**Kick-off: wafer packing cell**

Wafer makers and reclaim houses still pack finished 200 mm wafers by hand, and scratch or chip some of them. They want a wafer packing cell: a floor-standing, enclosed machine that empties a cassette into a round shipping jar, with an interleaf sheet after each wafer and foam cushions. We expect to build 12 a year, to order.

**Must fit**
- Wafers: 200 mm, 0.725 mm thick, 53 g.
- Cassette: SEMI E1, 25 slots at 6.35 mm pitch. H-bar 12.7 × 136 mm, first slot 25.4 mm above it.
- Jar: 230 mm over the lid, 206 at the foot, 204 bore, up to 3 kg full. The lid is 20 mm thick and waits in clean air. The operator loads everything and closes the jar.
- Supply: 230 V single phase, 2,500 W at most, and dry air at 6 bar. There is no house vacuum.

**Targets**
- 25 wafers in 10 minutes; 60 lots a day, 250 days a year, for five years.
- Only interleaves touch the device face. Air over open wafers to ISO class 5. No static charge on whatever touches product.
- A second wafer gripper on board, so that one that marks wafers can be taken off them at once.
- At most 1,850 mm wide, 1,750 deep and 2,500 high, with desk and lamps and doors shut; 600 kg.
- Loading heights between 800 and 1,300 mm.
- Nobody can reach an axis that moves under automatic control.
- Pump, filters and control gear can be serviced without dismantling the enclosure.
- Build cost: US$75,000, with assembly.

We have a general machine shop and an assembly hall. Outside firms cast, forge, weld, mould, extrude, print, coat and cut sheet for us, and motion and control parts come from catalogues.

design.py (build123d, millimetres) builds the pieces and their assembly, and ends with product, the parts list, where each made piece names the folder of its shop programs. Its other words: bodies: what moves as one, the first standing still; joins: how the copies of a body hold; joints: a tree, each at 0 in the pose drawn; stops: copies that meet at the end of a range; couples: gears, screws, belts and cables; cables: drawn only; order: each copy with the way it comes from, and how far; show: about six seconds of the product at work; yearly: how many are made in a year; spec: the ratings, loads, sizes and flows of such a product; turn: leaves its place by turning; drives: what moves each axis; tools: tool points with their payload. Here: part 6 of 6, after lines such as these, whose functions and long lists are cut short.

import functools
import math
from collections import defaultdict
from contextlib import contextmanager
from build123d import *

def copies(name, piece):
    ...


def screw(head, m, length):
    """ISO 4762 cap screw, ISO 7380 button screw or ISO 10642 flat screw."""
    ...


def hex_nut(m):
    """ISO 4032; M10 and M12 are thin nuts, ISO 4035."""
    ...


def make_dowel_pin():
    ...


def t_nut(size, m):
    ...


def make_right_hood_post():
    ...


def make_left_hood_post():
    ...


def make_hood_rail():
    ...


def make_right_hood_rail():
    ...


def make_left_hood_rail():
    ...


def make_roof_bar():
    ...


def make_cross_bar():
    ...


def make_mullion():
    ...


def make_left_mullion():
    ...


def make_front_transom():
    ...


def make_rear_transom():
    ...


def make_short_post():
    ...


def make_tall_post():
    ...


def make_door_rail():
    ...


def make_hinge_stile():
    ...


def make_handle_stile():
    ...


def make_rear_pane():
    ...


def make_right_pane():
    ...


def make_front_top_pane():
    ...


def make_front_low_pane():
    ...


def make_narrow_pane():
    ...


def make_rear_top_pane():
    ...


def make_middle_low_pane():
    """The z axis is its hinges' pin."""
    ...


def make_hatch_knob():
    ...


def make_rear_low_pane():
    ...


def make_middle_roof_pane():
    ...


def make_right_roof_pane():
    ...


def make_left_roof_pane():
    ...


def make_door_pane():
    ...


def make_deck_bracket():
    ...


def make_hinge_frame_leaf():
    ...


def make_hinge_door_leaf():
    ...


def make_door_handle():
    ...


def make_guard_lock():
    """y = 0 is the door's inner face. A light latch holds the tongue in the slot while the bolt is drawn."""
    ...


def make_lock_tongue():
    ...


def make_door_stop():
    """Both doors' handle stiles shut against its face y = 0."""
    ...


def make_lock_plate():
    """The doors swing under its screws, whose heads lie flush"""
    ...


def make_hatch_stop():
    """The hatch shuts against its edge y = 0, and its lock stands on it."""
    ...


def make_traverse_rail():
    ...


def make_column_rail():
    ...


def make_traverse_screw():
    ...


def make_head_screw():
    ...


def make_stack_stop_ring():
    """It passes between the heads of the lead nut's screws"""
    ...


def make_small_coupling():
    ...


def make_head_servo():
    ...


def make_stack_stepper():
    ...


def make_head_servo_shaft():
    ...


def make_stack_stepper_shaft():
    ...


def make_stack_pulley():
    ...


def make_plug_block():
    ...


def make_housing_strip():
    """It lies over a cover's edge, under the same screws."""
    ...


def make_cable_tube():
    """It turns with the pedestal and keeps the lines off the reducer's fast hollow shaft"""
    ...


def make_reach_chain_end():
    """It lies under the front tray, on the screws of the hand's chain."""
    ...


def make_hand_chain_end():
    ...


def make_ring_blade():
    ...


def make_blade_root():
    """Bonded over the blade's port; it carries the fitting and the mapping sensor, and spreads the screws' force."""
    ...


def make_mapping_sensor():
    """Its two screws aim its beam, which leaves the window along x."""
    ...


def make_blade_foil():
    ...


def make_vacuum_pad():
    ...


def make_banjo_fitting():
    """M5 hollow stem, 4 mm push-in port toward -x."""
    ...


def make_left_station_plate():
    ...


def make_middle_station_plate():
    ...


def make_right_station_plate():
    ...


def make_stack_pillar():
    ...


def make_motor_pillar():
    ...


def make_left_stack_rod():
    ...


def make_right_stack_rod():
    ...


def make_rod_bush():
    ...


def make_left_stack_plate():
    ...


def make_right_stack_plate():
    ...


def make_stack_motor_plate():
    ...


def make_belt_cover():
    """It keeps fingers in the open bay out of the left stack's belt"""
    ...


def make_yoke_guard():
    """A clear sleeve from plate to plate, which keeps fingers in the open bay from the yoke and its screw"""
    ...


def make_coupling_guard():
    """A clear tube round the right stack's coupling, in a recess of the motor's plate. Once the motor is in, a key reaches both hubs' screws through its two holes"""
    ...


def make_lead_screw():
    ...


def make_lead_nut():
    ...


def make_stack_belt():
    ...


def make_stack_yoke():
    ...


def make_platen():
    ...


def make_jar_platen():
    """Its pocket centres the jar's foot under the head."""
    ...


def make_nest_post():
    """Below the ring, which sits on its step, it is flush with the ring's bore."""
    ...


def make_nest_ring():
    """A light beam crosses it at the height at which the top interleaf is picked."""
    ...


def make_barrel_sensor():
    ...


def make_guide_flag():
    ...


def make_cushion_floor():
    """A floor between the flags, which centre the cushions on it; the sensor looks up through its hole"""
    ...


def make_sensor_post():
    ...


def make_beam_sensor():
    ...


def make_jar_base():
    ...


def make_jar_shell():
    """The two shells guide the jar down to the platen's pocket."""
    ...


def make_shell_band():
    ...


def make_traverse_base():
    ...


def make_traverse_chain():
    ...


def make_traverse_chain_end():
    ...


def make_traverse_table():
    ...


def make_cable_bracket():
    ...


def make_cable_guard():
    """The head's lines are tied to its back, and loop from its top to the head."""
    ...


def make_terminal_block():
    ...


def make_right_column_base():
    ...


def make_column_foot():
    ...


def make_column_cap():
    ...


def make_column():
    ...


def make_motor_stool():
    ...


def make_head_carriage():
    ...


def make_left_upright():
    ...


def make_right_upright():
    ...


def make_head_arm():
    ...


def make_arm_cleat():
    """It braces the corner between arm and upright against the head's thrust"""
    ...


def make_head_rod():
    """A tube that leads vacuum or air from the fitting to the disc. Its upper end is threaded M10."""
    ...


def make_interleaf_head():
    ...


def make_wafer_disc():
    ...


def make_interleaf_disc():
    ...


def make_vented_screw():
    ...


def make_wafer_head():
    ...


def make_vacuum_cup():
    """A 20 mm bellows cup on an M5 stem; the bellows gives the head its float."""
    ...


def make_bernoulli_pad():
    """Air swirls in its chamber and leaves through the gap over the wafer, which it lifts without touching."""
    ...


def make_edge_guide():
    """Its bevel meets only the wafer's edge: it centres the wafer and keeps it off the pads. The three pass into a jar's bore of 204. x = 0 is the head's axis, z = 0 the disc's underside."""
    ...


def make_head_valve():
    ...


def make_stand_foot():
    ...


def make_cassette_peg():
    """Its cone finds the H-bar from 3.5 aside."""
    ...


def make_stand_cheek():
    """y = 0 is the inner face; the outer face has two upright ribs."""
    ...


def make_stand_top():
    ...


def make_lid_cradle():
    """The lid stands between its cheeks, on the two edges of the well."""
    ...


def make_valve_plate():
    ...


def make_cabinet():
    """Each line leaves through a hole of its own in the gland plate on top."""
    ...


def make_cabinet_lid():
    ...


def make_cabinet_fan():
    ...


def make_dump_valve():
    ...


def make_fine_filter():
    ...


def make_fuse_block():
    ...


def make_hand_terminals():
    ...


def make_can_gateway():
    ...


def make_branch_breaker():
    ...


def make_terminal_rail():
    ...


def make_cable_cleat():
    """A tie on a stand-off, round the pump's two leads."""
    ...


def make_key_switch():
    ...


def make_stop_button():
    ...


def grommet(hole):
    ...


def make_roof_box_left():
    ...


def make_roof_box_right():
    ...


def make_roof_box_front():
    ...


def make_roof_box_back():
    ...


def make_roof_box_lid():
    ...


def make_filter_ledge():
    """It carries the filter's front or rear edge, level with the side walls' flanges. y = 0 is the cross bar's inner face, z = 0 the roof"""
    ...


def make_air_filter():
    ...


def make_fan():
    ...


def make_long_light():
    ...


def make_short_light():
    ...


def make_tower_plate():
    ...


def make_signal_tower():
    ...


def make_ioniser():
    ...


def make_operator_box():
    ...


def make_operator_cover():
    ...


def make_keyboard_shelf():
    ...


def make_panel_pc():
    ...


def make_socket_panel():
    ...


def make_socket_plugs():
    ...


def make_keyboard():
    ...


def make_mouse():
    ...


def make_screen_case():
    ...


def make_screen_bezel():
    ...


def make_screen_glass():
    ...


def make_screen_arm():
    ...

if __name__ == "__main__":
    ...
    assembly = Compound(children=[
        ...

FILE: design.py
        *copies("Ring blade", make_ring_blade()),  # Ring blade
        *copies("Blade foil", make_blade_foil()),  # Blade foil
        *copies("Blade root", make_blade_root()),  # Blade root
        *copies("Vacuum pad", make_vacuum_pad()),  # Vacuum pad
        *copies("Banjo fitting", make_banjo_fitting()),  # Banjo fitting
        *copies("Left station plate", make_left_station_plate()),  # Left station plate
        *copies("Nest post", make_nest_post()),  # Nest post
        *copies("Rod bush", make_rod_bush()),  # Rod bush
        *copies("Lead screw", make_lead_screw()),  # Lead screw
        *copies("Lead nut", make_lead_nut()),  # Lead nut
        *copies("Stack stop ring", make_stack_stop_ring()),  # Stack stop ring
        *copies("Stack yoke", make_stack_yoke()),  # Stack yoke
        *copies("Left stack rod", make_left_stack_rod()),  # Left stack rod
        *copies("Left stack plate", make_left_stack_plate()),  # Left stack plate
        *copies("Stack stepper", make_stack_stepper()),  # Stack stepper
        *copies("Stack stepper shaft", make_stack_stepper_shaft()),  # Stack stepper shaft
        *copies("Stack pillar", make_stack_pillar()),  # Stack pillar
        *copies("Stack pulley", make_stack_pulley()),  # Stack pulley
        *copies("Stack belt", make_stack_belt()),  # Stack belt
        *copies("Belt cover", make_belt_cover()),  # Belt cover
        *copies("Platen", make_platen()),  # Platen
        *copies("Nest ring", make_nest_ring()),  # Nest ring
        *copies("Middle station plate", make_middle_station_plate()),  # Middle station plate
        *copies("Guide flag", make_guide_flag()),  # Guide flag
        *copies("Sensor post", make_sensor_post()),  # Sensor post
        *copies("Beam sensor", make_beam_sensor()),  # Beam sensor
        *copies("Right station plate", make_right_station_plate()),  # Right station plate
        *copies("Right stack rod", make_right_stack_rod()),  # Right stack rod
        *copies("Right stack plate", make_right_stack_plate()),  # Right stack plate
        *copies("Small coupling", make_small_coupling()),  # Small coupling
        *copies("Motor pillar", make_motor_pillar()),  # Motor pillar
        *copies("Stack motor plate", make_stack_motor_plate()),  # Stack motor plate
        *copies("Jar base", make_jar_base()),  # Jar base
        *copies("Jar shell", make_jar_shell()),  # Jar shell
        *copies("Shell band", make_shell_band()),  # Shell band
        *copies("Jar platen", make_jar_platen()),  # Jar platen
        *copies("Traverse base", make_traverse_base()),  # Traverse base
        *copies("Traverse chain", make_traverse_chain()),  # Traverse chain
        *copies("Traverse rail", make_traverse_rail()),  # Traverse rail
        *copies("Traverse screw", make_traverse_screw()),  # Traverse screw
        *copies("Column", make_column()),  # Column
        *copies("Column rail", make_column_rail()),  # Column rail
        *copies("Head screw", make_head_screw()),  # Head screw
        *copies("Head carriage", make_head_carriage()),  # Head carriage
        *copies("Column foot", make_column_foot()),  # Column foot
        *copies("Column cap", make_column_cap()),  # Column cap
        *copies("Motor stool", make_motor_stool()),  # Motor stool
        *copies("Head servo", make_head_servo()),  # Head servo
        *copies("Head servo shaft", make_head_servo_shaft()),  # Head servo shaft
        *copies("Traverse table", make_traverse_table()),  # Traverse table
        *copies("Cable guard", make_cable_guard()),  # Cable guard
        *copies("Cable bracket", make_cable_bracket()),  # Cable bracket
        *copies("Terminal block", make_terminal_block()),  # Terminal block
        *copies("Left upright", make_left_upright()),  # Left upright
        *copies("Interleaf head", make_interleaf_head()),  # Interleaf head
        *copies("Head rod", make_head_rod()),  # Head rod
        *copies("Vacuum cup", make_vacuum_cup()),  # Vacuum cup
        *copies("Head arm", make_head_arm()),  # Head arm
        *copies("Head valve", make_head_valve()),  # Head valve
        *copies("Right column base", make_right_column_base()),  # Right column base
        *copies("Right upright", make_right_upright()),  # Right upright
        *copies("Wafer disc", make_wafer_disc()),  # Wafer disc
        *copies("Wafer head", make_wafer_head()),  # Wafer head
        *copies("Stand foot", make_stand_foot()),  # Stand foot
        *copies("Stand top", make_stand_top()),  # Stand top
        *copies("Stand cheek", make_stand_cheek()),  # Stand cheek
        *copies("Hood rail", make_hood_rail()),  # Hood rail
        *copies("Mullion", make_mullion()),  # Mullion
        *copies("Rear pane", make_rear_pane()),  # Rear pane
        *copies("Roof bar", make_roof_bar()),  # Roof bar
        *copies("Cross bar", make_cross_bar()),  # Cross bar
        *copies("Middle roof pane", make_middle_roof_pane()),  # Middle roof pane
        *copies("Left roof pane", make_left_roof_pane()),  # Left roof pane
        *copies("Right roof pane", make_right_roof_pane()),  # Right roof pane
        *copies("Right hood rail", make_right_hood_rail()),  # Right hood rail
        *copies("Right pane", make_right_pane()),  # Right pane
        *copies("Left mullion", make_left_mullion()),  # Left mullion
        *copies("Front transom", make_front_transom()),  # Front transom
        *copies("Rear transom", make_rear_transom()),  # Rear transom
        *copies("Narrow pane", make_narrow_pane()),  # Narrow pane
        *copies("Middle low pane", make_middle_low_pane()),  # Middle low pane
        *copies("Short post", make_short_post()),  # Short post
        *copies("Tall post", make_tall_post()),  # Tall post
        *copies("Front low pane", make_front_low_pane()),  # Front low pane
        *copies("Rear low pane", make_rear_low_pane()),  # Rear low pane
        *copies("Front top pane", make_front_top_pane()),  # Front top pane
        *copies("Rear top pane", make_rear_top_pane()),  # Rear top pane
        *copies("Left hood rail", make_left_hood_rail()),  # Left hood rail
        *copies("Left hood post", make_left_hood_post()),  # Left hood post
        *copies("Right hood post", make_right_hood_post()),  # Right hood post
        *copies("Deck bracket", make_deck_bracket()),  # Deck bracket
        *copies("Air filter", make_air_filter()),  # Air filter
        *copies("Fan", make_fan()),  # Fan
        *copies("Roof box left", make_roof_box_left()),  # Roof box left
        *copies("Roof box right", make_roof_box_right()),  # Roof box right
        *copies("Grommet 16", grommet(16)),  # Grommet 16
        *copies("Roof box front", make_roof_box_front()),  # Roof box front
        *copies("Roof box back", make_roof_box_back()),  # Roof box back
        *copies("Roof box lid", make_roof_box_lid()),  # Roof box lid
        *copies("Long light", make_long_light()),  # Long light
        *copies("Short light", make_short_light()),  # Short light
        *copies("Ioniser", make_ioniser()),  # Ioniser
        *copies("Tower plate", make_tower_plate()),  # Tower plate
        *copies("Signal tower", make_signal_tower()),  # Signal tower
        *copies("Operator box", make_operator_box()),  # Operator box
        *copies("Grommet 20", grommet(20)),  # Grommet 20
        *copies("Panel PC", make_panel_pc()),  # Panel PC
        *copies("Socket panel", make_socket_panel()),  # Socket panel
        *copies("Socket plugs", make_socket_plugs()),  # Socket plugs
        *copies("Operator cover", make_operator_cover()),  # Operator cover
        *copies("Stop button", make_stop_button()),  # Stop button
        *copies("Keyboard shelf", make_keyboard_shelf()),  # Keyboard shelf
        *copies("Keyboard", make_keyboard()),  # Keyboard
        *copies("Mouse", make_mouse()),  # Mouse
        *copies("Screen arm", make_screen_arm()),  # Screen arm
        *copies("Screen case", make_screen_case()),  # Screen case
        *copies("Screen bezel", make_screen_bezel()),  # Screen bezel
        *copies("Screen glass", make_screen_glass()),  # Screen glass
        *copies("Guard lock", make_guard_lock()),  # Guard lock
        *copies("Door stop", make_door_stop()),  # Door stop
        *copies("Lock plate", make_lock_plate()),  # Lock plate
        *copies("Hatch stop", make_hatch_stop()),  # Hatch stop
        *copies("Door pane", make_door_pane()),  # Door pane
        *copies("Door rail", make_door_rail()),  # Door rail
        *copies("Hinge stile", make_hinge_stile()),  # Hinge stile
        *copies("Handle stile", make_handle_stile()),  # Handle stile
        *copies("Door handle", make_door_handle()),  # Door handle
        *copies("Lock tongue", make_lock_tongue()),  # Lock tongue
        *copies("Hinge frame leaf", make_hinge_frame_leaf()),  # Hinge frame leaf
        *copies("Hinge door leaf", make_hinge_door_leaf()),  # Hinge door leaf
        *copies("Dowel pin", make_dowel_pin()),  # Dowel pin
        *copies("Cabinet", make_cabinet()),  # Cabinet
        *copies("Cabinet lid", make_cabinet_lid()),  # Cabinet lid
        *copies("Cabinet fan", make_cabinet_fan()),  # Cabinet fan
        *copies("Terminal rail", make_terminal_rail()),  # Terminal rail
        *copies("Key switch", make_key_switch()),  # Key switch
        *copies("Valve plate", make_valve_plate()),  # Valve plate
        *copies("Dump valve", make_dump_valve()),  # Dump valve
        *copies("Cable cleat", make_cable_cleat()),  # Cable cleat
        *copies("Lid cradle", make_lid_cradle()),  # Lid cradle
        *copies("Cable tube", make_cable_tube()),  # Cable tube
        *copies("Housing strip", make_housing_strip()),  # Housing strip
        *copies("Reach chain end", make_reach_chain_end()),  # Reach chain end
        *copies("Hand chain end", make_hand_chain_end()),  # Hand chain end
        *copies("Mapping sensor", make_mapping_sensor()),  # Mapping sensor
        *copies("Yoke guard", make_yoke_guard()),  # Yoke guard
        *copies("Coupling guard", make_coupling_guard()),  # Coupling guard
        *copies("Barrel sensor", make_barrel_sensor()),  # Barrel sensor
        *copies("Cushion floor", make_cushion_floor()),  # Cushion floor
        *copies("Traverse chain end", make_traverse_chain_end()),  # Traverse chain end
        *copies("Vented screw", make_vented_screw()),  # Vented screw
        *copies("Interleaf disc", make_interleaf_disc()),  # Interleaf disc
        *copies("Arm cleat", make_arm_cleat()),  # Arm cleat
        *copies("Cassette peg", make_cassette_peg()),  # Cassette peg
        *copies("Hatch knob", make_hatch_knob()),  # Hatch knob
        *copies("Plug block", make_plug_block()),  # Plug block
        *copies("Hex nut M10", hex_nut(10)),  # Hex nut M10
        *copies("Bernoulli pad", make_bernoulli_pad()),  # Bernoulli pad
        *copies("Edge guide", make_edge_guide()),  # Edge guide
        *copies("Air valve", make_head_valve()),  # Air valve
        *copies("Fine filter", make_fine_filter()),  # Fine filter
        *copies("Fuse block", make_fuse_block()),  # Fuse block
        *copies("Hand terminals", make_hand_terminals()),  # Hand terminals
        *copies("CAN gateway", make_can_gateway()),  # CAN gateway
        *copies("Branch breaker", make_branch_breaker()),  # Branch breaker
        *copies("Filter ledge", make_filter_ledge()),  # Filter ledge
        *copies("Slot 20 nut M4", t_nut(20, 4)),  # Slot 20 nut M4
        *copies("Slot 30 nut M4", t_nut(30, 4)),  # Slot 30 nut M4
        *copies("Slot 30 nut M5", t_nut(30, 5)),  # Slot 30 nut M5
        *copies("Slot 30 nut M6", t_nut(30, 6)),  # Slot 30 nut M6
        *copies("Slot 40 nut M5", t_nut(40, 5)),  # Slot 40 nut M5
        *copies("Slot 40 nut M6", t_nut(40, 6)),  # Slot 40 nut M6
        *copies("Slot 40 nut M8", t_nut(40, 8)),  # Slot 40 nut M8
        *copies("Button screw M3x10", screw("Button", 3, 10)),  # Button screw M3x10
        *copies("Button screw M3x6", screw("Button", 3, 6)),  # Button screw M3x6
        *copies("Button screw M3x8", screw("Button", 3, 8)),  # Button screw M3x8
        *copies("Button screw M4x10", screw("Button", 4, 10)),  # Button screw M4x10
        *copies("Button screw M4x12", screw("Button", 4, 12)),  # Button screw M4x12
        *copies("Button screw M4x16", screw("Button", 4, 16)),  # Button screw M4x16
        *copies("Button screw M4x25", screw("Button", 4, 25)),  # Button screw M4x25
        *copies("Button screw M4x30", screw("Button", 4, 30)),  # Button screw M4x30
        *copies("Button screw M4x6", screw("Button", 4, 6)),  # Button screw M4x6
        *copies("Button screw M4x8", screw("Button", 4, 8)),  # Button screw M4x8
        *copies("Button screw M5x10", screw("Button", 5, 10)),  # Button screw M5x10
        *copies("Button screw M5x12", screw("Button", 5, 12)),  # Button screw M5x12
        *copies("Button screw M5x16", screw("Button", 5, 16)),  # Button screw M5x16
        *copies("Button screw M5x8", screw("Button", 5, 8)),  # Button screw M5x8
        *copies("Button screw M6x12", screw("Button", 6, 12)),  # Button screw M6x12
        *copies("Button screw M6x16", screw("Button", 6, 16)),  # Button screw M6x16
        *copies("Button screw M6x20", screw("Button", 6, 20)),  # Button screw M6x20
        *copies("Button screw M8x20", screw("Button", 8, 20)),  # Button screw M8x20
        *copies("Cap screw M3x10", screw("Cap", 3, 10)),  # Cap screw M3x10
        *copies("Cap screw M3x12", screw("Cap", 3, 12)),  # Cap screw M3x12
        *copies("Cap screw M3x16", screw("Cap", 3, 16)),  # Cap screw M3x16
        *copies("Cap screw M3x20", screw("Cap", 3, 20)),  # Cap screw M3x20
        *copies("Cap screw M3x6", screw("Cap", 3, 6)),  # Cap screw M3x6
        *copies("Cap screw M4x10", screw("Cap", 4, 10)),  # Cap screw M4x10
        *copies("Cap screw M4x12", screw("Cap", 4, 12)),  # Cap screw M4x12
        *copies("Cap screw M4x16", screw("Cap", 4, 16)),  # Cap screw M4x16
        *copies("Cap screw M4x20", screw("Cap", 4, 20)),  # Cap screw M4x20
        *copies("Cap screw M4x25", screw("Cap", 4, 25)),  # Cap screw M4x25
        *copies("Cap screw M4x30", screw("Cap", 4, 30)),  # Cap screw M4x30
        *copies("Cap screw M4x40", screw("Cap", 4, 40)),  # Cap screw M4x40
        *copies("Cap screw M4x50", screw("Cap", 4, 50)),  # Cap screw M4x50
        *copies("Cap screw M4x55", screw("Cap", 4, 55)),  # Cap screw M4x55
        *copies("Cap screw M4x8", screw("Cap", 4, 8)),  # Cap screw M4x8
        *copies("Cap screw M5x10", screw("Cap", 5, 10)),  # Cap screw M5x10
        *copies("Cap screw M5x12", screw("Cap", 5, 12)),  # Cap screw M5x12
        *copies("Cap screw M5x16", screw("Cap", 5, 16)),  # Cap screw M5x16
        *copies("Cap screw M5x20", screw("Cap", 5, 20)),  # Cap screw M5x20
        *copies("Cap screw M5x25", screw("Cap", 5, 25)),  # Cap screw M5x25
        *copies("Cap screw M5x30", screw("Cap", 5, 30)),  # Cap screw M5x30
        *copies("Cap screw M5x35", screw("Cap", 5, 35)),  # Cap screw M5x35
        *copies("Cap screw M5x40", screw("Cap", 5, 40)),  # Cap screw M5x40
        *copies("Cap screw M5x45", screw("Cap", 5, 45)),  # Cap screw M5x45
        *copies("Cap screw M5x50", screw("Cap", 5, 50)),  # Cap screw M5x50
        *copies("Cap screw M5x6", screw("Cap", 5, 6)),  # Cap screw M5x6
        *copies("Cap screw M5x80", screw("Cap", 5, 80)),  # Cap screw M5x80
        *copies("Cap screw M6x16", screw("Cap", 6, 16)),  # Cap screw M6x16
        *copies("Cap screw M6x20", screw("Cap", 6, 20)),  # Cap screw M6x20
        *copies("Cap screw M6x25", screw("Cap", 6, 25)),  # Cap screw M6x25
        *copies("Cap screw M6x30", screw("Cap", 6, 30)),  # Cap screw M6x30
        *copies("Cap screw M8x16", screw("Cap", 8, 16)),  # Cap screw M8x16
        *copies("Flat screw M4x10", screw("Flat", 4, 10)),  # Flat screw M4x10
        *copies("Flat screw M6x25", screw("Flat", 6, 25)),  # Flat screw M6x25
    ])
